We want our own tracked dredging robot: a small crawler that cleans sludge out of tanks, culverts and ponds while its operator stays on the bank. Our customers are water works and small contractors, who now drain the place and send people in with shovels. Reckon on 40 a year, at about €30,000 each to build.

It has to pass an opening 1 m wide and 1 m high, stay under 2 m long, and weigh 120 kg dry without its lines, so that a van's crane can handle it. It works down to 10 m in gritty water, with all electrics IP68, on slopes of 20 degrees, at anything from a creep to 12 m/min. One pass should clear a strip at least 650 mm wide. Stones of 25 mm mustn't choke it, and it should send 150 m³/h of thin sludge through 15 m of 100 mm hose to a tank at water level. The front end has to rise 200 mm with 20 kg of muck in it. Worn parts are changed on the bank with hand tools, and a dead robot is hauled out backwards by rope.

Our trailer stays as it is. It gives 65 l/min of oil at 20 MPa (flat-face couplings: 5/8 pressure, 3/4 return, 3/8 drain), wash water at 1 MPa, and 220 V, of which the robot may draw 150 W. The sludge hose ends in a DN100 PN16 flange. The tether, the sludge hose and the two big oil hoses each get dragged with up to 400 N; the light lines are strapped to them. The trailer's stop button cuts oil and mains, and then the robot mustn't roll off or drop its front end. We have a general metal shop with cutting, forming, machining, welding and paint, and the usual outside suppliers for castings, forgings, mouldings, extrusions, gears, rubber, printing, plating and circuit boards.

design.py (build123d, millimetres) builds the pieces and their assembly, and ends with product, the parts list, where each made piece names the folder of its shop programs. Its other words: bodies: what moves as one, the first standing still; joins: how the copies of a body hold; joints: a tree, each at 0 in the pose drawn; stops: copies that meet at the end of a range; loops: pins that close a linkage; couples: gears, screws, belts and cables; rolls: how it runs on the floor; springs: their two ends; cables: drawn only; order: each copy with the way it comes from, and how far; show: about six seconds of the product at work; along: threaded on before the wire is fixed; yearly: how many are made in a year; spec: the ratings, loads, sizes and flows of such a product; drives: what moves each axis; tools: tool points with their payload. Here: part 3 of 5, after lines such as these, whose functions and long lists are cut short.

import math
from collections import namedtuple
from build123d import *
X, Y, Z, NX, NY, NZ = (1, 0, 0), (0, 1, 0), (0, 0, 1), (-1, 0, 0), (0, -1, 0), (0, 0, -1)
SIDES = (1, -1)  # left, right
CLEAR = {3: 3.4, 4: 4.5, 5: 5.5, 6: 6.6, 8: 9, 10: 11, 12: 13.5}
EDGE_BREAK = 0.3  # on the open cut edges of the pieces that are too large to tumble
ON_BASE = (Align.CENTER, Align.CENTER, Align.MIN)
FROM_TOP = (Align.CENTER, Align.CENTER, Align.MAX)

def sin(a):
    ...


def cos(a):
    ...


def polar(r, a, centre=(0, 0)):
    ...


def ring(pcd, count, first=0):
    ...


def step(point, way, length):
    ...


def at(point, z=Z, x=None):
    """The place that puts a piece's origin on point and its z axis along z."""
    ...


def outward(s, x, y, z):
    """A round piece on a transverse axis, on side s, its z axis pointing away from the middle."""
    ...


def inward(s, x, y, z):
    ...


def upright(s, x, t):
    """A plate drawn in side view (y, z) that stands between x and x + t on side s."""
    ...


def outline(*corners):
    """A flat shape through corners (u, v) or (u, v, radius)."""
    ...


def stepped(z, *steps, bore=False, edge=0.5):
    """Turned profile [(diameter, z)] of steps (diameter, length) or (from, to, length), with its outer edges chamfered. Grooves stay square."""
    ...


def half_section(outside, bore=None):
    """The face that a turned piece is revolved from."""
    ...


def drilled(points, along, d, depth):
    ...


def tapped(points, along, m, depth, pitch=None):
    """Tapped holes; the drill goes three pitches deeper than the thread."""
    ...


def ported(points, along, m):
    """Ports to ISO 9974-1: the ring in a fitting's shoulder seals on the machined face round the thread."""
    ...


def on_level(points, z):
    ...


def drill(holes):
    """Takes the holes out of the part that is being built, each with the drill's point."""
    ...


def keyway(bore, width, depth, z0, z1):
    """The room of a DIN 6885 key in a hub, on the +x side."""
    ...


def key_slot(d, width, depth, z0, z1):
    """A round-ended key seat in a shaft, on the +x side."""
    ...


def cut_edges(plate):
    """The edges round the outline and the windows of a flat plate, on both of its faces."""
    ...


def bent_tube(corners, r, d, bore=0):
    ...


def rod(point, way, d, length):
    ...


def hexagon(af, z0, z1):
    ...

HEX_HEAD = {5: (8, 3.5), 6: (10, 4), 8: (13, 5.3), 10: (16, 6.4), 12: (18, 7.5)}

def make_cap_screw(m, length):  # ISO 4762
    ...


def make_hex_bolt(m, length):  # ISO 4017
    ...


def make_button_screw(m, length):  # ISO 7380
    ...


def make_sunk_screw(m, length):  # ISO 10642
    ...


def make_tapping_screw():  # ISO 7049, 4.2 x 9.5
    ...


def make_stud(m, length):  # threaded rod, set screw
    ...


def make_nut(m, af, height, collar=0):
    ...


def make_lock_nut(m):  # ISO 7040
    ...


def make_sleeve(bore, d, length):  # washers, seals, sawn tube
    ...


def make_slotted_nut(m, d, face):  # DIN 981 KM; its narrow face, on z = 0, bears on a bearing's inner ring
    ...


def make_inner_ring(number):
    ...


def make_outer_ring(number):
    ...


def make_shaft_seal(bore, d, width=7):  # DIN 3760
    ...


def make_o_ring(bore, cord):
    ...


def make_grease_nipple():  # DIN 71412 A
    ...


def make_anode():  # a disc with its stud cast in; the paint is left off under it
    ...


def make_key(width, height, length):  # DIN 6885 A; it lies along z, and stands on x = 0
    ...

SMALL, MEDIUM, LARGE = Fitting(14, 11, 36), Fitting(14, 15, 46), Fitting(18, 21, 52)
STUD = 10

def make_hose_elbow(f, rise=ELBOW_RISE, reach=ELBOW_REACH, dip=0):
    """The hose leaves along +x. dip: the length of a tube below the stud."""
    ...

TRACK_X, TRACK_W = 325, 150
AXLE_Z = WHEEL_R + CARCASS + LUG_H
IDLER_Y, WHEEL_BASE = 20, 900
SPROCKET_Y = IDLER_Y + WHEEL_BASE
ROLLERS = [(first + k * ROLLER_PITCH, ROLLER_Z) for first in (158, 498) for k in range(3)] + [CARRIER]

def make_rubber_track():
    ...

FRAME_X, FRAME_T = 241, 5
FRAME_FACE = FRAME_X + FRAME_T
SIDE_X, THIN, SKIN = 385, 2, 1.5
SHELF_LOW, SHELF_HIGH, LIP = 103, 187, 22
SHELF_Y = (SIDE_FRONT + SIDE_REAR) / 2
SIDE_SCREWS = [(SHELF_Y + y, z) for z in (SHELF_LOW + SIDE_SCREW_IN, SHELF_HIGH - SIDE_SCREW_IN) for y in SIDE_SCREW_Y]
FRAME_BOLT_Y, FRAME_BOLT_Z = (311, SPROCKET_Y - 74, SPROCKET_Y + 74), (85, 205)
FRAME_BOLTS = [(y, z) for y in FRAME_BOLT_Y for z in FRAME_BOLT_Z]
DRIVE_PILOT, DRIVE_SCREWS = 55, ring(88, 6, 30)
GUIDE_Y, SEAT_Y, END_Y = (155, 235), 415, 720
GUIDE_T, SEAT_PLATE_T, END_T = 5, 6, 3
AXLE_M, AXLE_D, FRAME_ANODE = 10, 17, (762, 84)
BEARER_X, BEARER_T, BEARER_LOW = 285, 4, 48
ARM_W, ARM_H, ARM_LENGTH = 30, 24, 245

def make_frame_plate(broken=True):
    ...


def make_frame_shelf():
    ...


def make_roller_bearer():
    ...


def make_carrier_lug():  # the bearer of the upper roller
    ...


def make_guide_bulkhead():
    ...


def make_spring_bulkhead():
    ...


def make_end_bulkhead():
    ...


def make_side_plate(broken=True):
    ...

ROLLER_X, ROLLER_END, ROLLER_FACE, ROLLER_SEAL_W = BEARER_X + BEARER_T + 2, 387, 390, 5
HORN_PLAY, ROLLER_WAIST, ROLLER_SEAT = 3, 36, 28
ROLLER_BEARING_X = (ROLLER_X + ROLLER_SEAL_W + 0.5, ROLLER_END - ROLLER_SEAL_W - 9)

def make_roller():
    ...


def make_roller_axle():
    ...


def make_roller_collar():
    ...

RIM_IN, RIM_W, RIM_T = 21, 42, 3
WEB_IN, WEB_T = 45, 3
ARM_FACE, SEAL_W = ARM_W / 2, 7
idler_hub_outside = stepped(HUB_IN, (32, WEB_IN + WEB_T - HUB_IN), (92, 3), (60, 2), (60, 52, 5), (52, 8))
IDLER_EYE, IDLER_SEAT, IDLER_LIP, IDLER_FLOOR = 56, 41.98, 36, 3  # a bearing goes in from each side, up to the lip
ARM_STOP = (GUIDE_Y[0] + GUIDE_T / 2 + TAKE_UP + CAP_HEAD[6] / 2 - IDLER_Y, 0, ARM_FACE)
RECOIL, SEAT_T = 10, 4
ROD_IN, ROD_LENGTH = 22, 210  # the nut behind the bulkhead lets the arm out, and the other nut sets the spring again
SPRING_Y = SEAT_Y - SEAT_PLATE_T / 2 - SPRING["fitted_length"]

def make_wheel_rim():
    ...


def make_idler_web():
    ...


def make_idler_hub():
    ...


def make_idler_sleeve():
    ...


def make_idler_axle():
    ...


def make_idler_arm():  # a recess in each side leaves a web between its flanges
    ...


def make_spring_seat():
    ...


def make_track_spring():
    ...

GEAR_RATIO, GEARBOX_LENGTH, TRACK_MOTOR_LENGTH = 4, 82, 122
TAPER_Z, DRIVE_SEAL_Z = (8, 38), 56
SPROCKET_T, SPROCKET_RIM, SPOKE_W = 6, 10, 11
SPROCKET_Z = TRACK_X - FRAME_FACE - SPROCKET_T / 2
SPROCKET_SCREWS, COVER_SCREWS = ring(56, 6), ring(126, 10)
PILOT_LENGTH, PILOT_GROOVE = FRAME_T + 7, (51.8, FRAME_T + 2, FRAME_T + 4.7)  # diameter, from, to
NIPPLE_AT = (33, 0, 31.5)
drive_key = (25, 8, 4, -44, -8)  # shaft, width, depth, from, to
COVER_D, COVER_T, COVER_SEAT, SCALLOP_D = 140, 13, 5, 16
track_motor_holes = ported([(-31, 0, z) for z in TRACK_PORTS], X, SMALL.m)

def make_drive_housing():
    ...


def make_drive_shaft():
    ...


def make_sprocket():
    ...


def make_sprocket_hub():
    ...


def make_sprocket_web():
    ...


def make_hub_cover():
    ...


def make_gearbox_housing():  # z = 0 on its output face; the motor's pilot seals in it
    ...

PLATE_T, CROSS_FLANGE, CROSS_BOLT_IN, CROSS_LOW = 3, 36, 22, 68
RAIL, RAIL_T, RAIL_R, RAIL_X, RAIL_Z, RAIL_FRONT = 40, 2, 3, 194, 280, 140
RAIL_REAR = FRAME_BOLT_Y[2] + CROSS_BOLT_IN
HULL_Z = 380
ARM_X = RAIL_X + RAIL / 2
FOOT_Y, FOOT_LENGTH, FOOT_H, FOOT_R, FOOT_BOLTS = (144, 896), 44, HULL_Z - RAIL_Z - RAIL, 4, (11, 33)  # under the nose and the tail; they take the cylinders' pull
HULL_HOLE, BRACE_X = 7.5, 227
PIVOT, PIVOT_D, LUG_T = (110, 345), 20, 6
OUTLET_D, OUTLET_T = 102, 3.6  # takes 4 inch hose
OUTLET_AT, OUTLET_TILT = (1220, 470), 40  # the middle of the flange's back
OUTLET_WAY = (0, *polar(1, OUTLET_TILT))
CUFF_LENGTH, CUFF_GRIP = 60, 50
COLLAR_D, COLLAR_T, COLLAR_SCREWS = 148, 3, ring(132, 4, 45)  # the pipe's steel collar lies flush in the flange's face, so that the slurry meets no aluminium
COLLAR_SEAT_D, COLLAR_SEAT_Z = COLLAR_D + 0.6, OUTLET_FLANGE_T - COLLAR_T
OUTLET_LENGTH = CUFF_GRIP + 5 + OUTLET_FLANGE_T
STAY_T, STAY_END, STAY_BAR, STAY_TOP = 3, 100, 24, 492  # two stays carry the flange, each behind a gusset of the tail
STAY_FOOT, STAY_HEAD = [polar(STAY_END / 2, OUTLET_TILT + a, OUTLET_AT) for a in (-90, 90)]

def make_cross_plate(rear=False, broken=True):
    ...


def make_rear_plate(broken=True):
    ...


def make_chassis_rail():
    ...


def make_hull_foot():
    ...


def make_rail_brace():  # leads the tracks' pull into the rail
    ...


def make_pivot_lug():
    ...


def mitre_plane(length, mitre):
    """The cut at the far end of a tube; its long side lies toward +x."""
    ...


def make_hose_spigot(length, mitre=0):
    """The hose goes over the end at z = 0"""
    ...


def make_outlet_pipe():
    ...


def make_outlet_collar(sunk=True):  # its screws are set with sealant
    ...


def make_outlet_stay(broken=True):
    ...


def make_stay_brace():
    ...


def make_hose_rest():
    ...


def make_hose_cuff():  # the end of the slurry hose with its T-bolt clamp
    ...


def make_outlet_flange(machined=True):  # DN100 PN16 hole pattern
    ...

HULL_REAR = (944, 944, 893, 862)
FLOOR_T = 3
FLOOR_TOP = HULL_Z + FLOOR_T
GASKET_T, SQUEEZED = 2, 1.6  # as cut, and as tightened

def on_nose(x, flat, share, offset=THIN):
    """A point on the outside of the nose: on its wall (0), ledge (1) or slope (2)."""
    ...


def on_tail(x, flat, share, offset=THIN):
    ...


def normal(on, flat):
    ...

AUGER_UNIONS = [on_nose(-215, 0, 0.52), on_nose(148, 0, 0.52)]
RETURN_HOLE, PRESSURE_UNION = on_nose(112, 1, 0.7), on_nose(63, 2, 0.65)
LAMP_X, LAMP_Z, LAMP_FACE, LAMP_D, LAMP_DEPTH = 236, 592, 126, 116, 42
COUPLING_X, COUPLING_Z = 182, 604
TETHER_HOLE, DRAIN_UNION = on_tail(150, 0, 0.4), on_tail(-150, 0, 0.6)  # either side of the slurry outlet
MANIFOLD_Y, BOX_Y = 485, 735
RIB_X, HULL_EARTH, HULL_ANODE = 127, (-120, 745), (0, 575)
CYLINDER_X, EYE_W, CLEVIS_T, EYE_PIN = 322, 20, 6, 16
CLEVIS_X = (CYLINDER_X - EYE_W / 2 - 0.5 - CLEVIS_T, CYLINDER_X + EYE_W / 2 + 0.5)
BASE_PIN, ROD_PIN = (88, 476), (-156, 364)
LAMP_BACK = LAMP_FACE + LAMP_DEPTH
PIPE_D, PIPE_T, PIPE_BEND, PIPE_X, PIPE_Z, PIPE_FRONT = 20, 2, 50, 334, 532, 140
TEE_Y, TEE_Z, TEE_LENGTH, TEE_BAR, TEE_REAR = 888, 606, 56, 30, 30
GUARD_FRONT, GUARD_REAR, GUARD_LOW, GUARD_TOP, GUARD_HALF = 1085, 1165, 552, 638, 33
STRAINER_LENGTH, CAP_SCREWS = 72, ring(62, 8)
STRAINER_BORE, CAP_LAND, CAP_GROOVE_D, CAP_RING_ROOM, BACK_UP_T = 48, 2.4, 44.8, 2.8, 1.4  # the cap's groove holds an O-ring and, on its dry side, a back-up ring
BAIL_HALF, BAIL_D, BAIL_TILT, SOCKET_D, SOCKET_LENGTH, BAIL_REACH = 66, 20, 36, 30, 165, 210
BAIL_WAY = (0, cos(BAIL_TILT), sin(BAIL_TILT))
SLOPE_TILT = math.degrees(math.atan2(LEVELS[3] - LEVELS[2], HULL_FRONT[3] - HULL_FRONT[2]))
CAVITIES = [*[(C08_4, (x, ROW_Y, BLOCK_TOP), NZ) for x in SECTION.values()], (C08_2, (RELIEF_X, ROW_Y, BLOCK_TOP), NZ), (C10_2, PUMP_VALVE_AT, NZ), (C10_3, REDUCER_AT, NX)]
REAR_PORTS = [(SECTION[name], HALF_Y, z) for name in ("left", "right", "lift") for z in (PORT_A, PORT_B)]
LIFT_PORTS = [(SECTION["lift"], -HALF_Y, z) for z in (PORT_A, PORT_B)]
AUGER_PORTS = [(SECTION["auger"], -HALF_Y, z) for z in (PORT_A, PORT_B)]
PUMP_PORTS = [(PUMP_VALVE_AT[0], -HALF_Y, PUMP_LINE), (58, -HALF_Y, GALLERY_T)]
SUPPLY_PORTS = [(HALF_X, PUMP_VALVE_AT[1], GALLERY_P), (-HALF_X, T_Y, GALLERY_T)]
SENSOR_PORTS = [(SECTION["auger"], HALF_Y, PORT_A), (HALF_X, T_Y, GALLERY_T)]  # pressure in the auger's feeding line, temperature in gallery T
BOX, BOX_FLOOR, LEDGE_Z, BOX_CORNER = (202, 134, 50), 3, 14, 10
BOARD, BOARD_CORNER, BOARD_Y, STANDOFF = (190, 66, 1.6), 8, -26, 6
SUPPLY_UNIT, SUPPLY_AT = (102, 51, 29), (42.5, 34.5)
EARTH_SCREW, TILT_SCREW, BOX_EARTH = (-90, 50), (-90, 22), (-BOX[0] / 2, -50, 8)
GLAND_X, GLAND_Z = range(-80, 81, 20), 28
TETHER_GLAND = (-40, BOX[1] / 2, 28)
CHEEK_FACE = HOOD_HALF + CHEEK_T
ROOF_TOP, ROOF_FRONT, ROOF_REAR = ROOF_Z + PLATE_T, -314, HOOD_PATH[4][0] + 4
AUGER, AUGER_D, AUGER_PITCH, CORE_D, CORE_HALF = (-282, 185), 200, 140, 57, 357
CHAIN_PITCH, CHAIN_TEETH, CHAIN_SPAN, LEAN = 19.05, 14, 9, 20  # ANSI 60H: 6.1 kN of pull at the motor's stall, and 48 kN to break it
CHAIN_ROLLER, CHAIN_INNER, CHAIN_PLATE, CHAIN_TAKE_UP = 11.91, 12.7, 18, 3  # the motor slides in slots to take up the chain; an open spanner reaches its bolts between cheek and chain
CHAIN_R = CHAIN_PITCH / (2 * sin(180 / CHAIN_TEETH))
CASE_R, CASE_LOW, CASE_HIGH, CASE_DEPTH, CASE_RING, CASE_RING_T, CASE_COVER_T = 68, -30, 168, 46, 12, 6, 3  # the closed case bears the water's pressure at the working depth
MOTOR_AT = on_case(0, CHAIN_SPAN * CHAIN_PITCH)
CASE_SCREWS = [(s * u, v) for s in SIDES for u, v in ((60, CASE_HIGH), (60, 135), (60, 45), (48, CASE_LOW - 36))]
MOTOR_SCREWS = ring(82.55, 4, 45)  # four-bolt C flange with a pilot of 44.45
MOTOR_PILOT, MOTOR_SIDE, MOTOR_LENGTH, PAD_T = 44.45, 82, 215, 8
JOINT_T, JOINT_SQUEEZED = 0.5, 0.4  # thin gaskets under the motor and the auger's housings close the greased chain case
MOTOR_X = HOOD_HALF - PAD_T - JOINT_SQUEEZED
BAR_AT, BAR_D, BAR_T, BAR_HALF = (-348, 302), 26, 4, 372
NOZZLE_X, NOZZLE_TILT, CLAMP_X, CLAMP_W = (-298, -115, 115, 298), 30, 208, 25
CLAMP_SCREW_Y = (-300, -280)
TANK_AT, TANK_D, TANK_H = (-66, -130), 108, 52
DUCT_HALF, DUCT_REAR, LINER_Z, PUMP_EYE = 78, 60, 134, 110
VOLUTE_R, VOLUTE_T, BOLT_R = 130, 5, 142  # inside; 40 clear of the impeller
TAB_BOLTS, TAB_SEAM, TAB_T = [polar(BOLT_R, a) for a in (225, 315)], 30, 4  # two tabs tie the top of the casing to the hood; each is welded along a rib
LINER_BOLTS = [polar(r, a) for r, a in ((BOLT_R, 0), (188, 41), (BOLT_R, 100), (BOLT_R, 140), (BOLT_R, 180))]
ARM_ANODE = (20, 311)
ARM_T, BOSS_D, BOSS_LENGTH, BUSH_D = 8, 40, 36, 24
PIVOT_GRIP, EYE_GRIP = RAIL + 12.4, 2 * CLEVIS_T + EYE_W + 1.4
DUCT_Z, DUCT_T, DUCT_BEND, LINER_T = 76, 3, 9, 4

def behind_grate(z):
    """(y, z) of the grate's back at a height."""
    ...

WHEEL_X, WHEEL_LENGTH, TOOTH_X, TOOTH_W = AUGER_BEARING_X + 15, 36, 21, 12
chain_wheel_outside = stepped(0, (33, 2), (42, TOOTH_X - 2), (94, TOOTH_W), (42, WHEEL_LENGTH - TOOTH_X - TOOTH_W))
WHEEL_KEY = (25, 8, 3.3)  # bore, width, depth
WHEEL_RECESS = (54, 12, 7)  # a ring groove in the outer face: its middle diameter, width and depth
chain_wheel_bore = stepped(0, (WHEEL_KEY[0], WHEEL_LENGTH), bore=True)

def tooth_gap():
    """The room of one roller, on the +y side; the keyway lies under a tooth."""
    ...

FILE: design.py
def make_chain_wheel():
    with BuildPart() as p:
        revolve(half_section(chain_wheel_outside, chain_wheel_bore), Axis.Z)
        add([Rot(0, 0, 360 * k / CHAIN_TEETH) * Solid.extrude(tooth_gap(), (0, 0, WHEEL_LENGTH)) for k in range(CHAIN_TEETH)], mode=Mode.SUBTRACT)
        add(keyway(*WHEEL_KEY, 0, WHEEL_LENGTH), mode=Mode.SUBTRACT)
        middle, width, depth = WHEEL_RECESS
        with Locations((0, 0, TOOTH_X + TOOTH_W - depth)):
            add(make_sleeve(middle - width, middle + width, depth), mode=Mode.SUBTRACT)
    return p.part


def make_roller_chain():  # it runs in grease and has a connecting link; its links are drawn as two bands
    span = CHAIN_SPAN * CHAIN_PITCH
    bow = [polar(CHAIN_R, 90 + 360 * k / CHAIN_TEETH) for k in range(CHAIN_TEETH // 2 + 1)]
    rollers = bow + [(span - x, y) for x, y in bow] + [(k * CHAIN_PITCH, s * CHAIN_R) for k in range(1, CHAIN_SPAN) for s in SIDES]
    with BuildPart() as p:
        with BuildSketch(Plane.XY.offset(CHAIN_INNER / 2), Plane.XY.offset(-CHAIN_INNER / 2 - 6.5)):
            with Locations((span / 2, 0)):
                SlotCenterToCenter(span, 2 * CHAIN_R + CHAIN_PLATE)
                SlotCenterToCenter(span, 2 * CHAIN_R - CHAIN_PLATE, mode=Mode.SUBTRACT)
        extrude(amount=6.5)
        with Locations(*rollers):
            Cylinder(CHAIN_ROLLER / 2, CHAIN_INNER + 2)
    return p.part


SWIVEL_LENGTH = 170
AUGER_MOTOR_PORTS = [((0, MOTOR_SIDE / 2 + 6, -MOTOR_LENGTH + 30), NY), ((16, -4, -MOTOR_LENGTH), Z)]
auger_motor_holes = tapped(on_level(MOTOR_SCREWS, 0), NZ, 10, 18) + [h for point, way in AUGER_MOTOR_PORTS for h in ported([point], way, MEDIUM.m)]


def make_auger_motor():  # z = 0 on its flange, y up
    with BuildPart() as p:
        for z0, z1, side, r in ((-22, 0, MOTOR_SIDE, 8), (-48, -22, 68, 22), (-92, -48, MOTOR_SIDE, 14), (-96, -92, 76, 14), (-136, -96, MOTOR_SIDE, 14), (-141, -136, 76, 14), (-MOTOR_LENGTH, -141, MOTOR_SIDE + 2, 8)):
            with BuildSketch(Plane.XY.offset(z0)):
                RectangleRounded(side, side, r)
            extrude(amount=z1 - z0)
        Cylinder(MOTOR_PILOT / 2, 11, align=ON_BASE)
        with Locations(AUGER_MOTOR_PORTS[0][0]):  # the raised pad of its side port
            Box(44, 10, 52, align=(Align.CENTER, Align.MAX, Align.CENTER))
        with Locations(*[(s * MOTOR_SIDE / 2, y, -70) for s in SIDES for y in (-16, 16)]):  # ribs on the bearing housing
            Box(5, 6, 40)
        add([at((*corner, -MOTOR_LENGTH), NZ) * hexagon(13, 0, 5) for corner in ring(MOTOR_SIDE + 4, 4, 45)])  # the end cover's bolts
        revolve(half_section([(40.2, -80), (40.2, -10), (25.1, -10), (25.1, 11)]), Axis.Z, mode=Mode.SUBTRACT)
        drill(auger_motor_holes)
    return p.part


SHAFT_END = WHEEL_X + WHEEL_LENGTH - MOTOR_X - 0.5
auger_motor_shaft_holes = tapped([(0, 0, SHAFT_END)], NZ, 8, 16)


def make_auger_motor_shaft():
    with BuildPart() as p:
        revolve(half_section([(40, -79.8), (40, -10.2), (25, -10.2), (25, 11.2), (30, 11.2), (30, WHEEL_X - MOTOR_X), (24.98, WHEEL_X - MOTOR_X), (24.98, SHAFT_END)]), Axis.Z)
        add(keyway(25, 8, 3, SHAFT_END - 34, SHAFT_END - 2))
        drill(auger_motor_shaft_holes)
    return p.part


def make_motor_swivel():  # the hose leaves along +z, the test point toward +x
    with BuildPart() as p:
        revolve(half_section([(MEDIUM.m, -STUD), (MEDIUM.m, SWIVEL_LENGTH - 40), (21, SWIVEL_LENGTH - 40), (21, SWIVEL_LENGTH)]), Axis.Z)
        add([hexagon(22, z, z + length) for z, length in ((0, 14), (28, 16), (56, 16), (92, 26))])
        add([rod((0, 0, 105), (1, 0, 0.8), 12, 62), rod(step((0, 0, 105), (1, 0, 0.8), 50), (1, 0, 0.8), 18, 20)])
        Hole(MEDIUM.m / 4)
    return p.part


# Chain cases, drawn with y up the chain and the auger at the origin
CASE_MIDDLE, CASE_SPAN = (0, (CASE_LOW + CASE_HIGH) / 2), CASE_HIGH - CASE_LOW
case_ring_holes = tapped(on_level(CASE_SCREWS, CASE_RING_T), NZ, 5, CASE_RING_T + 2)


def case_outline(r):
    with BuildSketch() as s:
        with Locations(CASE_MIDDLE):
            SlotCenterToCenter(CASE_SPAN, 2 * r, rotation=90)
    return s.sketch


def case_window():
    with BuildSketch() as s:
        add(case_outline(CASE_R - THIN - CASE_RING))
        with Locations((0, CHAIN_SPAN * CHAIN_PITCH + CHAIN_TAKE_UP)):
            Circle(CHAIN_R + CHAIN_PLATE / 2 + 1)
    return s.sketch


def make_case_wall(broken=True):
    with BuildPart() as p:
        with BuildSketch():
            add(case_outline(CASE_R))
            add(case_outline(CASE_R - THIN), mode=Mode.SUBTRACT)
            with Locations((CASE_R, CASE_MIDDLE[1])):
                Rectangle(10, 0.2, mode=Mode.SUBTRACT)  # welded seam
        extrude(amount=CASE_DEPTH)
        if broken:
            chamfer(cut_edges(p.part), EDGE_BREAK)
    return p.part


def make_case_cover(broken=True):
    with BuildPart() as p:
        extrude(case_outline(CASE_R - 0.5), amount=CASE_COVER_T)
        if broken:
            chamfer(cut_edges(p.part).group_by(Axis.Z)[-1], EDGE_BREAK)
    return p.part


def make_case_ring():
    with BuildPart() as p:
        with BuildSketch():
            add(case_outline(CASE_R - THIN - 0.1))
            add(case_window(), mode=Mode.SUBTRACT)
        extrude(amount=CASE_RING_T)
        drill(case_ring_holes)
    return p.part


def make_case_gasket():
    with BuildPart() as p:
        with BuildSketch():
            add(case_outline(CASE_R))
            add(case_window(), mode=Mode.SUBTRACT)
            with Locations(*CASE_SCREWS):
                Circle(CLEAR[5] / 2, mode=Mode.SUBTRACT)
        extrude(amount=GASKET_T)
    return p.part


# Spray bar
NOZZLE_WAY = (0, -sin(NOZZLE_TILT), -cos(NOZZLE_TILT))
spray_bar_holes = [*tapped([(BAR_D / 2, 0, BAR_HALF + x) for x in NOZZLE_X], NX, 8, BAR_T + 4, 1), *tapped([(0, 0, 0)], Z, 22, 14, 1.5), *tapped([(0, 0, 2 * BAR_HALF)], NZ, 22, 14, 1.5)]
CLAMP_FOOT = ROOF_TOP - BAR_AT[1]
CLAMP_TOP, CLAMP_SINK, CLAMP_SINK_D, BAR_SEAT = 19, 6.5, 11, BAR_D + 0.2
CLAMP_SCREWS = [(y - BAR_AT[0], CLAMP_TOP, 0) for y in CLAMP_SCREW_Y]
bar_clamp_holes = drilled(CLAMP_SCREWS, NY, CLEAR[6], CLAMP_TOP - CLAMP_FOOT + 1) + tapped([(0, -24, 0)], Y, 6, 14)
BAR_ELBOW = (64, 92)  # out from the bar's end, and up


def make_spray_bar():
    with BuildPart() as p:
        add(make_sleeve(BAR_D - 2 * BAR_T, BAR_D, 2 * BAR_HALF))
        drill(spray_bar_holes)
    return p.part


def make_nozzle():
    with BuildPart() as p:
        revolve(half_section([(8, -7), (8, 0), (15, 0), (15, 16), (10, 19), (10, 32)], [(4, -7), (4, 26), (2, 28), (2, 32)]), Axis.Z)
    return p.part


def bar_clamp_outline():
    return outline((-19, -24, 4), (19, -24, 4), (19, CLAMP_FOOT, 7), (78, CLAMP_FOOT, 1), (78, CLAMP_TOP, 4), (-19, CLAMP_TOP, 4))


def make_bar_clamp():
    with BuildPart() as p:
        extrude(bar_clamp_outline(), amount=CLAMP_W / 2, both=True)
        Hole(BAR_SEAT / 2)
        drill(bar_clamp_holes)
        add([rod(point, NY, CLAMP_SINK_D, CLAMP_SINK) for point in CLAMP_SCREWS], mode=Mode.SUBTRACT)
    return p.part


def make_bar_elbow():  # the hose leaves along +x
    out, up = BAR_ELBOW
    with BuildPart() as p:
        Cylinder(11, 12, align=FROM_TOP)
        add(hexagon(27, 0, 12))
        add(bent_tube([(0, 0, 6), (0, 0, out), (up - 2, 0, out)], 28, 17))
        add([rod((up - 44, 0, out), X, 26, 44), rod((0, 0, 12), Z, 22, 10)])
        add(bent_tube([(0, 0, -12), (0, 0, out), (up, 0, out)], 28, 12), mode=Mode.SUBTRACT)
    return p.part


# Expansion tank of the pump's oil chamber, which is filled through the gauge's port. Its air presses the oil back up a dip tube
TANK_PORT, TANK_LID_T = (-20, -36), 6
tank_lid_holes = tapped([(*TANK_PORT, TANK_LID_T)], NZ, SMALL.m, TANK_LID_T + 3, 1.5)


def make_tank_wall():
    return make_sleeve(TANK_D - 2 * THIN, TANK_D, TANK_H)


def make_tank_lid():
    with BuildPart() as p:
        Cylinder(TANK_D / 2 - 0.5, TANK_LID_T, align=ON_BASE)
        drill(tank_lid_holes)
    return p.part


# ---------------------------------------------------------------- slurry pump, on the z axis; its pieces are drawn at their own heights
# Its flat joints are closed with flange sealant
# The casing is welded from wear plate, and is bolted down on the liner; either can be changed when it is worn
VOLUTE_Z, VOLUTE_H = LINER_Z + LINER_T, 104
NOZZLE_AT = (VOLUTE_R - VOLUTE_H / 2, VOLUTE_Z + VOLUTE_H / 2)
# Neck and spigot are welded to a mitred bend, which points the hose to the right and up, along its bow
VOLUTE_NECK, VOLUTE_SPIGOT, SPIGOT_BEND, SPIGOT_ROLL = 25, 72, 36, 38
SPIGOT_SIDE = Vector(-cos(SPIGOT_ROLL), 0, sin(SPIGOT_ROLL))
SPIGOT_WAY = tuple(Vector(Y) * cos(SPIGOT_BEND) + SPIGOT_SIDE * sin(SPIGOT_BEND))
SEAL_Z, CHAMBER_Z, LANTERN_Z, PUMP_MOTOR_Z = VOLUTE_Z + VOLUTE_H + VOLUTE_T, 345, 419, 505
PUMP_PILOT, PUMP_D, LANTERN_D = 50, 106, 84
FLANGE_PILOT, FLANGE_SIDE, FLANGE_T, TIE_RODS, TIE_LENGTH = 80, 95, 12, ring(100, 4, 45), 125  # the motor's flange, ISO 3019-2 size 80 with four holes
FOOT_SCREWS, CHAMBER_SCREWS = ring(66, 4, 45), ring(94, 4, 15)
IMPELLER_D, IMPELLER_TOP, VANES, VANE_T, HUB_LOW = 180, 230, 3, 6, 202
LOWER_BEARING_Z, THRUST_Z, FACE_SEAL_Z, SLEEVE_Z = 288, 382, 254, 428
seal_housing_outside = stepped(SEAL_Z - VOLUTE_T, (PUMP_PILOT, VOLUTE_T), (80, 6), (80, PUMP_D, 20), (PUMP_D, CHAMBER_Z - SEAL_Z - 26), (81.95, 2.5), (78.8, 2.8), (81.95, 2.7))
# The lower bearing's outer ring floats, 1 above its shoulder
seal_housing_bore = stepped(SEAL_Z - VOLUTE_T, (27, FACE_SEAL_Z - SEAL_Z + VOLUTE_T), (39.92, 8), (46, 25), (52.01, 18), (74, 48), bore=True)
SEAL_UNDERCUT = (96, 307, 321)  # more room for oil under the screws: diameter, from, to
PORT_R, PORT_FLAT = PUMP_D / 2 - 1.2, 22  # each port has a spot face for its fitting's seal
TANK_ANGLE, GAUGE_ANGLE, CHAMBER_PORT_Z = 242, 72, 366
# A short hose with a swivel nut at each end links the seal's room to the oil chamber; it is crimped first, and then screwed onto two stud adapters
LINK_PORTS = [((*polar(PORT_R, a), z), (*polar(1, a), 0)) for a, z in ((40, 285), (0, CHAMBER_PORT_Z))]
LINK_ADAPTER, LINK_NUT, LINK_RISE, LINK_REACH = 16, 8, 16, 30
SEAL_PORT = (LINK_PORTS[0][0], tuple(-Vector(LINK_PORTS[0][1])))
seal_housing_holes = [*tapped(on_level(FOOT_SCREWS, SEAL_Z), Z, 6, 17), *tapped(on_level(CHAMBER_SCREWS, CHAMBER_Z), NZ, 5, 18), *ported(SEAL_PORT[:1], SEAL_PORT[1], SMALL.m), *drilled(SEAL_PORT[:1], SEAL_PORT[1], 5, 32)]
oil_chamber_outside = stepped(CHAMBER_Z, (PUMP_D + 4, 6), (PUMP_D, 48), (124, 8), (120, 3), (124, 9), edge=1)  # a rim at its foot, and two beads at its head
# The oil stays below a lip seal; the thrust bearings above it are sealed and greased for life
oil_chamber_bore = stepped(CHAMBER_Z, (82, 29), (41.95, 8), (52, 37), bore=True)
CHAMBER_RECESS = (71, 10, 25)  # a ring groove in its ceiling: middle diameter, width and depth
CHAMBER_PORTS = [((*polar(PORT_R, a), CHAMBER_PORT_Z), (*polar(1, a), 0)) for a in (0, TANK_ANGLE, GAUGE_ANGLE)]
oil_chamber_holes = [*drilled(on_level(CHAMBER_SCREWS, LANTERN_Z), NZ, CLEAR[5], 38), *drilled(on_level(CHAMBER_SCREWS, CHAMBER_Z), Z, CLEAR[5], 38), *tapped(on_level(TIE_RODS, LANTERN_Z), NZ, 8, 14),
                     *[h for point, way in CHAMBER_PORTS for h in tapped([point], tuple(-Vector(way)), SMALL.m, 15, 1.5)]]
FLUTES, FLUTE_D, FLUTE_LENGTH = ring(LANTERN_D + 11, 12, 15), 16, PUMP_MOTOR_Z - LANTERN_Z - FLANGE_T
pump_lantern_outside = stepped(LANTERN_Z - 6.9, (51.95, 6.9), (LANTERN_D, FLUTE_LENGTH - 26), (LANTERN_D - 2, 2.5), (LANTERN_D, 23.5), (122, FLANGE_T))  # its flange is cut square
pump_lantern_bore = stepped(LANTERN_Z - 6.9, (44, 12.9), (68, 72), (FLANGE_PILOT, 8), bore=True)
pump_lantern_holes = drilled(on_level(TIE_RODS, PUMP_MOTOR_Z), NZ, CLEAR[8], FLANGE_T + 1)
PUMP_SHAFT_D, PUMP_KEY = 30, (20, 6, 2.8)

pump_shaft_outside = stepped(HUB_LOW + 0.5, (19.98, IMPELLER_TOP - HUB_LOW - 0.5), (24.95, LOWER_BEARING_Z - IMPELLER_TOP), (24.95, 25.01, 1), (25.01, 14), (PUMP_SHAFT_D, 5), (25, THRUST_Z - LOWER_BEARING_Z - 34), (PUMP_SHAFT_D, 14), (25, 28), (22.5, 3), (25, 9), (19.98, 40))
pump_shaft_thread = (25, 1.5, THRUST_Z + 31, THRUST_Z + 40)
pump_shaft_holes = tapped([(0, 0, HUB_LOW + 0.5)], Z, 8, 16)
pump_keys = [(20, 6, 3.5, HUB_LOW + 3, HUB_LOW + 25), (20, 6, 3.5, SLEEVE_Z + 6, SLEEVE_Z + 28)]
# The sleeve has end play between the shoulders of its two shafts; its nose meets the upper one, and keeps it off the motor's face
DRIVE_SLEEVE_LENGTH, DRIVE_SLEEVE_NOSE = 75.5, (24, 2)  # the nose's diameter and length
drive_sleeve_outside = stepped(THRUST_Z + 40, (32, DRIVE_SLEEVE_LENGTH - DRIVE_SLEEVE_NOSE[1]), DRIVE_SLEEVE_NOSE)
drive_sleeve_bore = stepped(THRUST_Z + 40, (20, DRIVE_SLEEVE_LENGTH), bore=True)


def make_volute():  # one strip, rolled round three quarters of a turn and welded at its corner
    inner, outer = VOLUTE_R, VOLUTE_R + VOLUTE_T
    with BuildPart() as p:
        with BuildSketch(Plane.XY.offset(VOLUTE_Z)):
            Circle(outer)
            Circle(inner, mode=Mode.SUBTRACT)
            Rectangle(outer, outer, align=(Align.MIN, Align.MIN))
            Rectangle(inner, inner, align=(Align.MIN, Align.MIN), mode=Mode.SUBTRACT)
            with Locations((outer, inner)):
                Rectangle(VOLUTE_T, 0.2, align=(Align.MAX, Align.MAX), mode=Mode.SUBTRACT)
        extrude(amount=VOLUTE_H)
        add(rod((NOZZLE_AT[0], inner - 1, NOZZLE_AT[1]), Y, OUTLET_D - 2 * OUTLET_T - 2, VOLUTE_T + 2), mode=Mode.SUBTRACT)
    return p.part


def make_volute_plate(t, opening, screws=(), front=0, broken=False):
    r, lug = VOLUTE_R + VOLUTE_T + 2, 9
    with BuildPart() as p:
        with BuildSketch() as s:
            Circle(r)
            Rectangle(r, r, align=(Align.MIN, Align.MIN))
            if front:
                Rectangle(2 * (DUCT_HALF + DUCT_T), -front, align=(Align.CENTER, Align.MAX))
            with Locations(*TAB_BOLTS, *LINER_BOLTS):
                Circle(lug)
                Circle(CLEAR[6] / 2, mode=Mode.SUBTRACT)
            fillet(s.edges().filter_by(GeomType.CIRCLE).filter_by(lambda edge: math.isclose(edge.radius, lug)).vertices(), 2)
            Circle(opening / 2, mode=Mode.SUBTRACT)
            for screw in screws:
                with Locations(screw):
                    Circle(CLEAR[6] / 2, mode=Mode.SUBTRACT)
        extrude(amount=t)
        if broken:
            chamfer(cut_edges(p.part).group_by(Axis.Z)[0], EDGE_BREAK)
    return p.part


def make_volute_top():
    return make_volute_plate(VOLUTE_T, PUMP_PILOT + 0.2, FOOT_SCREWS)


def make_suction_liner(broken=True):  # it reaches forward to the grate, as the duct's roof
    return make_volute_plate(LINER_T, PUMP_EYE, front=behind_grate(VOLUTE_Z)[0], broken=broken)


def make_volute_neck():
    with BuildPart() as p:
        add(make_sleeve(OUTLET_D - 2 * OUTLET_T, OUTLET_D, 2 * VOLUTE_NECK))
        split(bisect_by=mitre_plane(VOLUTE_NECK, SPIGOT_BEND / 2), keep=Keep.BOTTOM)
    return p.part


def make_volute_spigot():
    return make_hose_spigot(VOLUTE_SPIGOT, SPIGOT_BEND / 2)


def make_impeller(bored=True):  # half open, with vanes swept back
    vane = [polar(38, 0), polar(62, -48), polar(IMPELLER_D / 2 - VANE_T / 2 - 2, -86)]
    with BuildPart() as p:
        with BuildSketch(Plane.XY.offset(VOLUTE_Z + 1)):
            with PolarLocations(0, VANES):
                SlotArc(Edge.make_three_point_arc(*vane), VANE_T)
        extrude(amount=IMPELLER_TOP - VOLUTE_Z - 2, dir=Z)
        revolve(half_section([(32, HUB_LOW), (36, IMPELLER_TOP - 10), (50, IMPELLER_TOP - 4.5), (IMPELLER_D, IMPELLER_TOP - 3.5), (IMPELLER_D, IMPELLER_TOP)]), Axis.Z)
        fillet([e for e in p.edges() if e.geom_type not in (GeomType.LINE, GeomType.CIRCLE)], 1.5)
        if bored:
            add([rod((0, 0, HUB_LOW), Z, 20, 40), keyway(*PUMP_KEY, HUB_LOW, IMPELLER_TOP)], mode=Mode.SUBTRACT)
    return p.part


def make_seal_housing():
    with BuildPart() as p:
        revolve(half_section(seal_housing_outside, seal_housing_bore), Axis.Z)
        d, start, end = SEAL_UNDERCUT
        add([rod((0, 0, start), Z, d, end - start), rod(*LINK_PORTS[0], PORT_FLAT, 3)], mode=Mode.SUBTRACT)
        drill(seal_housing_holes)
    return p.part


def make_oil_chamber():
    with BuildPart() as p:
        revolve(half_section(oil_chamber_outside, oil_chamber_bore), Axis.Z)
        middle, width, depth = CHAMBER_RECESS
        with Locations((0, 0, THRUST_Z - 8)):
            add(make_sleeve(middle - width, middle + width, depth), mode=Mode.SUBTRACT)
        add([rod(point, way, PORT_FLAT, 3) for point, way in CHAMBER_PORTS], mode=Mode.SUBTRACT)
        drill(oil_chamber_holes)
    return p.part


def motor_flange():
    half = FLANGE_SIDE / 2
    return outline(*[(u * half, v * half, 17) for u, v in ((1, 1), (-1, 1), (-1, -1), (1, -1))])


def make_pump_lantern():
    with BuildPart() as p:
        revolve(half_section(pump_lantern_outside, pump_lantern_bore), Axis.Z)
        extrude(Pos(0, 0, PUMP_MOTOR_Z) * motor_flange(), amount=-PUMP_MOTOR_Z, mode=Mode.INTERSECT)
        with Locations(*on_level(FLUTES, LANTERN_Z)):
            Cylinder(FLUTE_D / 2, FLUTE_LENGTH, align=ON_BASE, mode=Mode.SUBTRACT)
        drill(pump_lantern_holes)
    return p.part


def make_pump_shaft():
    with BuildPart() as p:
        revolve(half_section(pump_shaft_outside), Axis.Z)
        drill(pump_shaft_holes)
        add([key_slot(*key) for key in pump_keys], mode=Mode.SUBTRACT)
    return p.part


def make_drive_sleeve():
    with BuildPart() as p:
        revolve(half_section(drive_sleeve_outside, drive_sleeve_bore), Axis.Z)
        add(keyway(*PUMP_KEY, THRUST_Z + 40, PUMP_MOTOR_Z), mode=Mode.SUBTRACT)
    return p.part


def make_seal_seat():  # EN 12756, 25 mm
    return make_sleeve(27, 40, 8)


def make_seal_head():
    with BuildPart() as p:
        revolve(half_section([(33, 0), (33, 3), (39, 3), (39, 22), (32, 22), (32, 26)], [(24.86, 0), (24.86, 26)]), Axis.Z)
    return p.part


# The pump's motor is of the bent-axis kind; its flange is square
MOTOR_D, MOTOR_BEND, MOTOR_KNEE = 72, 42, (0, 0, 580)
MOTOR_WAY = (0, sin(MOTOR_BEND), cos(MOTOR_BEND))
MOTOR_END = step(MOTOR_KNEE, MOTOR_WAY, 108)
PUMP_MOTOR_PORTS = [(s * 18, *MOTOR_END[1:]) for s in SIDES]  # return, pressure
DRAIN_PORT = (-MOTOR_D / 2 - 4, *step(MOTOR_KNEE, MOTOR_WAY, 62)[1:])
pump_motor_holes = [*ported(PUMP_MOTOR_PORTS, tuple(-Vector(MOTOR_WAY)), LARGE.m), *ported([DRAIN_PORT], X, MEDIUM.m)]
ADAPTER_M, ADAPTER_HEX, ADAPTER_LENGTH = 22, 7, 19  # each swept fitting is turned to its place, and held by a swivel nut on a stud adapter
ADAPTER_ENDS = [step(port, MOTOR_WAY, ADAPTER_LENGTH) for port in PUMP_MOTOR_PORTS]
PRESSURE_PIPE = [ADAPTER_ENDS[1], step(PUMP_MOTOR_PORTS[1], MOTOR_WAY, 62), (-50, 187, 713)]
RETURN_PIPE = [ADAPTER_ENDS[0], step(PUMP_MOTOR_PORTS[0], MOTOR_WAY, 52), (27, 165, 738), (104, 112, 724), (112, 112, 680)]  # its end hangs almost straight down, so that its hose bends alike both ways through the lift


def make_pump_motor():
    with BuildPart() as p:
        add(bent_tube([(0, 0, PUMP_MOTOR_Z + 6), MOTOR_KNEE, step(MOTOR_END, MOTOR_WAY, -8)], 75, MOTOR_D))
        extrude(Pos(0, 0, PUMP_MOTOR_Z) * motor_flange(), amount=FLANGE_T)
        revolve(half_section([(FLANGE_PILOT - 0.05, PUMP_MOTOR_Z - 7), (FLANGE_PILOT - 0.05, PUMP_MOTOR_Z + FLANGE_T), (MOTOR_D, PUMP_MOTOR_Z + FLANGE_T + 4)]), Axis.Z)
        add([rod(point, Z, CLEAR[8], FLANGE_T) for point in on_level(TIE_RODS, PUMP_MOTOR_Z)], mode=Mode.SUBTRACT)
        add([rod(step(MOTOR_KNEE, MOTOR_WAY, start), MOTOR_WAY, d, length) for start, d, length in ((36, 77, 5), (52, 80, 22), (84, 77, 6), (96, 66, 12))])
        add([rod(DRAIN_PORT, X, 26, 10), rod(step(step(MOTOR_KNEE, MOTOR_WAY, 63), (0, -MOTOR_WAY[2], MOTOR_WAY[1]), 46), (0, MOTOR_WAY[2], -MOTOR_WAY[1]), 28, 12)])
        revolve(half_section([(25.1, PUMP_MOTOR_Z - 7), (25.1, PUMP_MOTOR_Z + 10), (40.2, PUMP_MOTOR_Z + 10), (40.2, PUMP_MOTOR_Z + 45)]), Axis.Z, mode=Mode.SUBTRACT)
        drill(pump_motor_holes)
    return p.part


def make_pump_motor_shaft():
    with BuildPart() as p:
        revolve(half_section([(19.98, PUMP_MOTOR_Z - 40), (19.98, PUMP_MOTOR_Z - 6.8), (25, PUMP_MOTOR_Z - 6.8), (25, PUMP_MOTOR_Z + 10.2), (40, PUMP_MOTOR_Z + 10.2), (40, PUMP_MOTOR_Z + 44.8)]), Axis.Z)
        add(keyway(20, 6, 2.5, PUMP_MOTOR_Z - 38, PUMP_MOTOR_Z - 10))
    return p.part


def make_port_adapter():  # ISO 8434-1 stud with a 24 degree cone
    with BuildPart() as p:
        revolve(half_section([(LARGE.m, -STUD), (LARGE.m, 0), (ADAPTER_M, 0), (ADAPTER_M, ADAPTER_LENGTH)]), Axis.Z)
        add(hexagon(24, 0, ADAPTER_HEX))
        Hole(6)
    return p.part


def make_link_adapter():  # ISO 8434-1 stud 8L
    with BuildPart() as p:
        with Locations((0, 0, -STUD)):
            Cylinder(SMALL.m / 2, STUD + LINK_ADAPTER, align=ON_BASE)
        add(hexagon(19, 0, 6))
        Hole(3)
    return p.part


def make_link_elbow():  # z = 0 on its adapter's end; the hose leaves along +x
    corners = [(0, 0, 0), (0, 0, LINK_RISE), (LINK_REACH, 0, LINK_RISE)]
    with BuildPart() as p:
        add([hexagon(17, -LINK_NUT, 4), bent_tube(corners, 11, 10), rod(corners[-1], NX, SMALL.hose + 3.5, 17)])
        add([rod(corners[0], NZ, SMALL.m, LINK_NUT), bent_tube(corners, 11, 6)], mode=Mode.SUBTRACT)
    return p.part


def make_motor_pipe(corners, hose, test_point=False):
    """A swept steel fitting from an adapter on the pump's motor to its hose."""
    with BuildPart() as p:
        add(at(corners[0], MOTOR_WAY, (0, MOTOR_WAY[2], -MOTOR_WAY[1])) * hexagon(27, -10, 5))
        add(rod(corners[0], -Vector(MOTOR_WAY), ADAPTER_M, 10), mode=Mode.SUBTRACT)
        add(bent_tube([step(corners[0], MOTOR_WAY, 2), *corners[1:]], 22, 18))
        add(rod(corners[-1], Vector(corners[-2]) - Vector(corners[-1]), hose + 3, 32))
        if test_point:
            add(rod((24, 162, 720), Z, 27, 26))
    return p.part


def make_oil_gauge():  # it looks along +x
    with BuildPart() as p:
        Cylinder(SMALL.m / 2, STUD, align=FROM_TOP)
        add([hexagon(17, 0, 8), rod((0, 0, 8), Z, 10, 14), rod((-8, 0, 34), X, 30, 16)])
    return p.part


# ---------------------------------------------------------------- lift cylinders, drawn along z from the base pin; x lies along the pins
LIFT_RANGE, BORE, BARREL_D, PISTON_ROD, PISTON = (-8, 25), 32, 38, 18, 24  # the edge meets the floor at -5.8 and goes 20 below it


def cylinder_state(lift):
    """Length between the pins, and the cylinder's slope in degrees, with the head lifted so far."""
    reach, angle = math.dist(ROD_PIN, PIVOT), math.degrees(math.atan2(ROD_PIN[1] - PIVOT[1], ROD_PIN[0] - PIVOT[0]))
    pin = polar(reach, angle - lift, PIVOT)
    return math.dist(pin, BASE_PIN), math.degrees(math.atan2(BASE_PIN[1] - pin[1], BASE_PIN[0] - pin[0]))


PIN_SPAN, CYLINDER_SLOPE = cylinder_state(0)
STROKE = [cylinder_state(lift)[0] - PIN_SPAN for lift in LIFT_RANGE[::-1]]
CYLINDER_WAY = (0, -cos(CYLINDER_SLOPE), -sin(CYLINDER_SLOPE))
BARREL_START, BARREL_END = 28, round(PIN_SPAN + STROKE[0]) - 24
CHAMBER = (BARREL_START + 12, BARREL_START + 12 + PISTON + STROKE[1] - STROKE[0])
CYLINDER_PORTS = (58, 132)
barrel_holes = [h for z in CYLINDER_PORTS for h in ported([(-BARREL_D / 2 - 19, 0, z)], X, SMALL.m)]


def make_cylinder_barrel():
    with BuildPart() as p:
        revolve(half_section([(26, BARREL_START - 4), (BARREL_D + 4, BARREL_START + 2), (BARREL_D + 4, BARREL_START + 16), (BARREL_D, BARREL_START + 16), (BARREL_D, BARREL_END - 18), (BARREL_D + 4, BARREL_END - 18), (BARREL_D + 4, BARREL_END - 4), (28, BARREL_END)]), Axis.Z)
        add(rod((-EYE_W / 2, 0, 0), X, 32, EYE_W))
        Box(EYE_W, 22, BARREL_START, align=ON_BASE)
        add([rod((0, 0, z), NX, 20, BARREL_D / 2 + 19) for z in CYLINDER_PORTS])
        with Locations((-BARREL_D / 2 - 19, 0, CYLINDER_PORTS[1] - 6)):  # the counterbalance valve's block, its cartridge and its pilot pipe
            Box(22, 24, 36, align=(Align.MIN, Align.CENTER, Align.CENTER))
        add(at((-BARREL_D / 2 - 9, 0, CYLINDER_PORTS[1] - 24), NZ) * hexagon(15, 0, 16))
        add(rod((-BARREL_D / 2 - 2, 6, CYLINDER_PORTS[0]), Z, 6, CYLINDER_PORTS[1] - CYLINDER_PORTS[0]))
        add(rod((-EYE_W, 0, 0), X, EYE_PIN, 2 * EYE_W), mode=Mode.SUBTRACT)
        revolve(half_section([(BORE, CHAMBER[0]), (BORE, CHAMBER[1]), (PISTON_ROD + 0.1, CHAMBER[1]), (PISTON_ROD + 0.1, BARREL_END)]), Axis.Z, mode=Mode.SUBTRACT)
        drill(barrel_holes)
    return p.part


def make_accumulator():  # it hangs from a banjo on the cylinder's port; the hose leaves along +x
    down = (-sin(12), -cos(12), 0)
    with BuildPart() as p:
        add(make_hose_elbow(SMALL))
        add(rod((0, 0, 6), down, 10, 24))
        add(at(step((0, 0, 6), down, 16), down) * Solid.revolve(half_section([(18, 0), (32, 6), (32, 98), (20, 104), (12, 104), (12, 112)]), 360, Axis.Z))
    return p.part


def make_cylinder_rod():
    piston = CHAMBER[0] - STROKE[0]
    with BuildPart() as p:
        revolve(half_section([(BORE - 0.1, piston), (BORE - 0.1, piston + PISTON), (PISTON_ROD, piston + PISTON), (PISTON_ROD, PIN_SPAN - 11)]), Axis.Z)
        add(rod((-EYE_W / 2, 0, PIN_SPAN), X, 32, EYE_W))
        add(rod((-EYE_W, 0, PIN_SPAN), X, EYE_PIN, 2 * EYE_W), mode=Mode.SUBTRACT)
    return p.part


# ---------------------------------------------------------------- places
def both(place, *args):
    return [place(s, *args) for s in SIDES]


def within(places, points, turn=Location()):
    """The places of points that are given in each of places."""
    return [place * Pos(*point) * turn for place in places for point in points]


def rollers(x, place=outward):
    return [place(s, x, *axis) for s in SIDES for axis in ROLLERS]


def cases(x, t):
    return [at((x if s > 0 else -x - t, *AUGER), X, (0, cos(LEAN), -sin(LEAN))) for s in SIDES]


def lifted(places, z):
    return within(places, [(0, 0, z)])


FLIP, HERE = Rot(180, 0, 0), Location()
SUNK, JOINT_SUNK = (GASKET_T - SQUEEZED) / 2, (JOINT_T - JOINT_SQUEEZED) / 2  # a gasket is drawn so far into each of its two faces
CHAIN_WAY = (0, sin(LEAN), cos(LEAN))
END_WASHER, MOTOR_WASHER = (9, 28, 3), (10.5, 20, 2)  # DIN 440, ISO 7089
idlers = both(outward, TRACK_X, IDLER_Y, AXLE_Z)
idler_wheels = [place(s, TRACK_X, IDLER_Y, AXLE_Z) for s in SIDES for place in (outward, inward)]
drives = both(outward, FRAME_FACE, SPROCKET_Y, AXLE_Z)
sprockets = both(outward, TRACK_X, SPROCKET_Y, AXLE_Z)
gearboxes = lifted(drives, -FRAME_T)
track_motors = lifted(gearboxes, -GEARBOX_LENGTH)
tensioners = [at((s * TRACK_X, 0, AXLE_Z), Y) for s in SIDES]
manifold, box = Pos(0, MANIFOLD_Y, FLOOR_TOP), Pos(0, BOX_Y, FLOOR_TOP)
board, supply = box * Pos(0, BOARD_Y, LEDGE_Z + STANDOFF), box * Pos(*SUPPLY_AT, LEDGE_Z)
lamps = [at((s * LAMP_X, LAMP_BACK, LAMP_Z), NY, X) for s in SIDES]
lamp_brackets = [at((s * LAMP_X, LAMP_BACK, LAMP_Z), Y, NX) for s in SIDES]
strainers = [at((s * COUPLING_X, GUARD_FRONT, COUPLING_Z), NY, NZ) for s in SIDES]
back_up_rings = lifted(strainers, STRAINER_LENGTH - CAP_LAND - BACK_UP_T)
bail = at(on_tail(0, 2, 0.3), BAIL_WAY, X)
unions = [at(p, NY) for p in AUGER_UNIONS] + [at(PRESSURE_UNION, normal(on_nose, 2), (0, cos(SLOPE_TILT), sin(SLOPE_TILT)))]
auger_ends = [at((0, *AUGER), (s, 0, 0), CHAIN_WAY) for s in SIDES]
auger_housings = both(outward, 0, *AUGER)
auger_motor = at((-MOTOR_X, *MOTOR_AT), NX, NY)
motor_washers = within([auger_motor], on_level(MOTOR_SCREWS, CHEEK_FACE - MOTOR_X))
chain_wheels = [at((-WHEEL_X, *axis), NX, CHAIN_WAY) for axis in (AUGER, MOTOR_AT)]
cylinders = [at((s * CYLINDER_X, *BASE_PIN), CYLINDER_WAY, (s, 0, 0)) for s in SIDES]
pivot_pins = both(inward, RAIL_X + RAIL + LUG_T, *PIVOT)
eye_pins = both(inward, CLEVIS_X[1] + CLEVIS_T, *BASE_PIN) + both(outward, CLEVIS_X[0], *ROD_PIN)
end_washers = [*lifted(pivot_pins, PIVOT_GRIP), *lifted(eye_pins, EYE_GRIP), auger_ends[0] * Pos(0, 0, WHEEL_X), *lifted(chain_wheels, WHEEL_LENGTH), at((0, 0, HUB_LOW), NZ)]
bar_clamps = [at((s * CLAMP_X, *BAR_AT), X) for s in SIDES]
clamp_screws = [(s * CLAMP_X, y) for s in SIDES for y in CLAMP_SCREW_Y]
bar_elbows = [at((s * BAR_HALF, *BAR_AT), (s, 0, 0), Z) for s in SIDES]
pipe_unions = [at((s * PIPE_X, PIPE_FRONT, PIPE_Z), NY) for s in SIDES]
small_ends = [*within(track_motors, [h.at for h in track_motor_holes], Rot(0, -90, 0)), *[manifold * at(p, Y) for p in REAR_PORTS], *[manifold * at(p, NY) for p in LIFT_PORTS], at(*CHAMBER_PORTS[1])]
medium_ends = [manifold * at(p, NY) for p in AUGER_PORTS]
swivel = at((auger_motor * Pos(AUGER_MOTOR_PORTS[1][0])).position, X, Z)
large_ends = [*[manifold * at(p, NY) for p in PUMP_PORTS], *[manifold * at(p, (p[0], 0, 0)) for p in SUPPLY_PORTS], at((0, TEE_Y + TEE_REAR, TEE_Z), Y)]
cylinder_ports = [at((place * Pos(h.at)).position, (-s, 0, 0), Y) for s, place in zip(SIDES, cylinders) for h in barrel_holes]
small_elbows = [*cylinder_ports[:2], cylinder_ports[3]]
link_corners = [Vector(step(*port, LINK_ADAPTER + LINK_RISE)) for port in LINK_PORTS]
link_adapters = [at(point, way, tuple(Vector(way).cross(far - near).cross(Vector(way)))) for (point, way), near, far in zip(LINK_PORTS, link_corners, link_corners[::-1])]
link_elbows = lifted(link_adapters, LINK_ADAPTER)
tank_elbow = at((TANK_AT[0] + TANK_PORT[0], TANK_AT[1] + TANK_PORT[1], ROOF_TOP + TANK_H + TANK_LID_T), Z, (*polar(1, TANK_ANGLE - 180), 0))
medium_elbows = [at((auger_motor * Pos(AUGER_MOTOR_PORTS[0][0])).position, Z, X), at(DRAIN_PORT, NX, (0, 0.6, 0.8))]
sensors = [manifold * at(p, way) for p, way in zip(SENSOR_PORTS, (Y, X))]
small_glands = [box * at((x, -BOX[1] / 2, GLAND_Z), NY, Z) for x in GLAND_X]
tether_gland, tether_socket, drain_coupler = box * at(TETHER_GLAND, Y), at(TETHER_HOLE, Y), at(DRAIN_UNION, Y)
anodes = [*both(inward, FRAME_X, *FRAME_ANODE), *both(inward, ARM_X - ARM_T / 2, *ARM_ANODE), Pos(*HULL_ANODE, FLOOR_TOP)]
anode_nuts = [anode * Pos(0, 0, -t) * FLIP for anode, t in zip(anodes, (FRAME_T, FRAME_T, ARM_T, ARM_T, FLOOR_T))]
outlet = at((0, *OUTLET_AT), OUTLET_WAY, X)
stay_top = Edge.make_line((0, HULL_REAR[0] + THIN, STAY_TOP), (0, *STAY_HEAD))
stay_brace = at(stay_top @ 0.5, Vector(X).cross(stay_top % 0), X)
outlet_collar = outlet * Pos(0, 0, COLLAR_SEAT_Z)
outlet_pipe = outlet_collar * Pos(0, 0, COLLAR_T - OUTLET_LENGTH)
valve_seats = [manifold * at(point, tuple(-Vector(way))) for _, point, way in CAVITIES]
earth_lugs = [box * at(BOX_EARTH, NX), Pos(*HULL_EARTH, FLOOR_TOP)]
volute_neck = at((NOZZLE_AT[0], VOLUTE_R + VOLUTE_T, NOZZLE_AT[1]), Y, tuple(-SPIGOT_SIDE))
volute_spigot = volute_neck * Pos(0, 0, VOLUTE_NECK) * Rot(0, -SPIGOT_BEND, 0) * Pos(0, 0, VOLUTE_SPIGOT) * FLIP
volute_bolts = TAB_BOLTS + LINER_BOLTS
cuffs = [volute_spigot * Pos(0, 0, CUFF_GRIP) * FLIP, outlet_pipe * Pos(0, 0, CUFF_GRIP) * Rot(0, 0, 90) * FLIP]
SUPPLY_REACH = 44

if __name__ == "__main__":
    def copies(piece, places):
        return [place * piece for place in places]

    assembly = Compound(children=[
        *copies(make_cross_plate(), [at((0, y - CROSS_BOLT_IN, 0), Y, NX) for y in FRAME_BOLT_Y[:2]]),  # Cross plate
        at((0, RAIL_REAR, 0), NY, X) * make_rear_plate(),  # Rear plate-1
        *copies(make_chassis_rail(), [at((s * ARM_X, RAIL_FRONT, RAIL_Z + RAIL / 2), Y) for s in SIDES]),  # Chassis rail
        *copies(make_rail_brace(), both(upright, BRACE_X, PLATE_T)),  # Rail brace
        *copies(make_hull_foot(), [at((s * ARM_X, y, HULL_Z - FOOT_H / 2), Y, NX) for s in SIDES for y in FOOT_Y]),  # Hull foot
        *copies(make_pivot_lug(), [upright(s, x, LUG_T) for s in SIDES for x in (RAIL_X - LUG_T, RAIL_X + RAIL)]),  # Pivot lug
        outlet_pipe * make_outlet_pipe(),  # Outlet pipe-1
        outlet * make_outlet_flange(),  # Outlet flange-1
        outlet_collar * make_outlet_collar(),  # Outlet collar-1
        *copies(make_sunk_screw(4, 8), within([outlet_collar], on_level(COLLAR_SCREWS, COLLAR_T))),  # Collar screw
        *copies(make_outlet_stay(), both(upright, BAIL_HALF - STAY_T, STAY_T)),  # Outlet stay
        stay_brace * make_stay_brace(),  # Stay brace-1
        HERE * make_hose_rest(),  # Hose rest-1
        *copies(make_anode(), anodes),  # Anode
        *copies(make_lock_nut(6), anode_nuts),  # Anode nut
        *copies(make_hose_cuff(), cuffs),  # Hose cuff
        *copies(make_frame_plate(), both(upright, FRAME_X, FRAME_T)),  # Frame plate
        *copies(make_frame_shelf(), [at((s * FRAME_FACE, SHELF_Y, z), up, (s, 0, 0)) for s in SIDES for z, up in ((SHELF_LOW, Z), (SHELF_HIGH, NZ))]),  # Frame shelf
        *copies(make_guide_bulkhead(), [at((s * TRACK_X, y, AXLE_Z), Y, (s, 0, 0)) for s in SIDES for y in GUIDE_Y]),  # Guide bulkhead
        *copies(make_spring_bulkhead(), [at((s * TRACK_X, SEAT_Y, AXLE_Z), Y, (s, 0, 0)) for s in SIDES]),  # Spring bulkhead
        *copies(make_end_bulkhead(), [at((s * TRACK_X, END_Y, AXLE_Z), Y, (s, 0, 0)) for s in SIDES]),  # End bulkhead
        *copies(make_roller_bearer(), both(upright, BEARER_X, BEARER_T)),  # Roller bearer
        *copies(make_carrier_lug(), both(upright, BEARER_X, BEARER_T)),  # Carrier lug
        *copies(make_hex_bolt(8, 20), [outward(s, FRAME_FACE, *p) for s in SIDES for p in FRAME_BOLTS]),  # Frame bolt
        *copies(make_lock_nut(8), [inward(s, FRAME_X - PLATE_T, *p) for s in SIDES for p in FRAME_BOLTS]),  # Frame nut
        *copies(make_side_plate(), both(upright, SIDE_X, SKIN)),  # Side plate
        *copies(make_tapping_screw(), [outward(s, SIDE_X + SKIN, *p) for s in SIDES for p in SIDE_SCREWS]),  # Side plate screw
        *copies(make_rubber_track(), [at((s * TRACK_X, IDLER_Y + WHEEL_BASE / 2, AXLE_Z), X) for s in SIDES]),  # Rubber track
        *copies(make_roller(), rollers(ROLLER_X)),  # Roller
        *copies(make_roller_axle(), rollers(FRAME_FACE)),  # Roller axle
        *copies(make_nut(AXLE_M, HEX_HEAD[AXLE_M][0], 5), rollers(FRAME_X, inward)),  # Axle nut

        *copies(make_inner_ring(6902), rollers(ROLLER_BEARING_X[0])),  # Bearing 6902 inner ring
        *copies(make_outer_ring(6902), rollers(ROLLER_BEARING_X[0])),  # Bearing 6902 outer ring
        *copies(make_inner_ring(6001), rollers(ROLLER_BEARING_X[1])),  # Bearing 6001 inner ring
        *copies(make_outer_ring(6001), rollers(ROLLER_BEARING_X[1])),  # Bearing 6001 outer ring
        *copies(make_shaft_seal(AXLE_D, ROLLER_SEAT, ROLLER_SEAL_W), rollers(ROLLER_X + ROLLER_SEAL_W, inward) + rollers(ROLLER_END - ROLLER_SEAL_W)),  # Roller seal
        *copies(make_roller_collar(), rollers(ROLLER_BEARING_X[1] + 8)),  # Roller collar
        *copies(make_button_screw(6, 12), rollers(ROLLER_FACE)),  # Roller screw
        *copies(make_idler_arm(), idlers),  # Idler arm
        *copies(make_inner_ring(6004), lifted(idler_wheels, IDLER_FLOOR)),  # Bearing 6004 inner ring
        *copies(make_outer_ring(6004), lifted(idler_wheels, IDLER_FLOOR)),  # Bearing 6004 outer ring
        *copies(make_idler_axle(), idlers),  # Idler axle
        *copies(make_shaft_seal(25, 42), lifted(idler_wheels, ARM_FACE)),  # Idler seal
        *copies(make_idler_sleeve(), idler_wheels),  # Idler sleeve
        *copies(make_idler_hub(), idler_wheels),  # Idler hub
        *copies(make_idler_web(), lifted(idler_wheels, WEB_IN)),  # Idler web
        *copies(make_wheel_rim(), lifted(idler_wheels + sprockets, RIM_IN)),  # Wheel rim
        *copies(make_button_screw(8, 30), lifted(idler_wheels, idler_hub_outside[-1][1])),  # Idler screw
        *copies(make_stud(12, ROD_LENGTH), lifted(tensioners, IDLER_Y + ARM_LENGTH - ROD_IN + ROD_LENGTH)),  # Tension rod
        *copies(make_lock_nut(12), lifted(tensioners, SEAT_Y + SEAT_PLATE_T / 2)),  # Lock nut M12
        *copies(make_cap_screw(6, 10), within(idlers, [ARM_STOP])),  # Stop screw
        *copies(make_lock_nut(12), within(tensioners, [(0, 0, SPRING_Y - SEAT_T)], FLIP)),  # Tension nut
        *copies(make_spring_seat(), lifted(tensioners, SPRING_Y)),  # Spring seat
        *copies(make_track_spring(), lifted(tensioners, SPRING_Y)),  # Track spring
        *copies(make_drive_housing(), drives),  # Drive housing
        *copies(make_drive_shaft(), drives),  # Drive shaft
        *copies(make_inner_ring(32006), within(drives, [(0, 0, z) for z in TAPER_Z])),  # Taper bearing cone
        *copies(make_outer_ring(32006), within(drives, [(0, 0, z) for z in TAPER_Z])),  # Taper bearing cup
        *copies(make_shaft_seal(37, 55), lifted(drives, DRIVE_SEAL_Z)),  # Drive seal
        *copies(make_slotted_nut(30, 45, 38), within(drives, [(0, 0, TAPER_Z[0])], FLIP)),  # Drive shaft nut
        *copies(make_key(8, 7, 36), within(drives, [(8.5, 0, drive_key[3])])),  # Drive key
        *copies(make_o_ring(51, 2), lifted(gearboxes, sum(PILOT_GROOVE[1:]) / 2)),  # Pilot O-ring
        *copies(make_grease_nipple(), within(drives, [NIPPLE_AT], Rot(0, 90, 0))),  # Grease nipple
        *copies(make_cap_screw(6, 25), within(drives, on_level(DRIVE_SCREWS, 7))),  # Drive screw
        *copies(make_sprocket(), lifted(drives, SPROCKET_Z)),  # Sprocket
        *copies(make_sprocket_hub(), lifted(sprockets, SPROCKET_T / 2)),  # Sprocket hub
        *copies(make_sprocket_web(), lifted(sprockets, WEB_IN)),  # Sprocket web
        *copies(make_cap_screw(8, 60), within(sprockets, on_level(SPROCKET_SCREWS, WEB_IN + WEB_T))),  # Sprocket screw
        *copies(make_hub_cover(), lifted(sprockets, WEB_IN + WEB_T)),  # Hub cover
        *copies(make_cap_screw(3, 8), within(sprockets, on_level(COVER_SCREWS, WEB_IN + WEB_T + COVER_SEAT))),  # Hub cover screw, thread lock
        *copies(make_gearbox_housing(), gearboxes),  # Gearbox housing
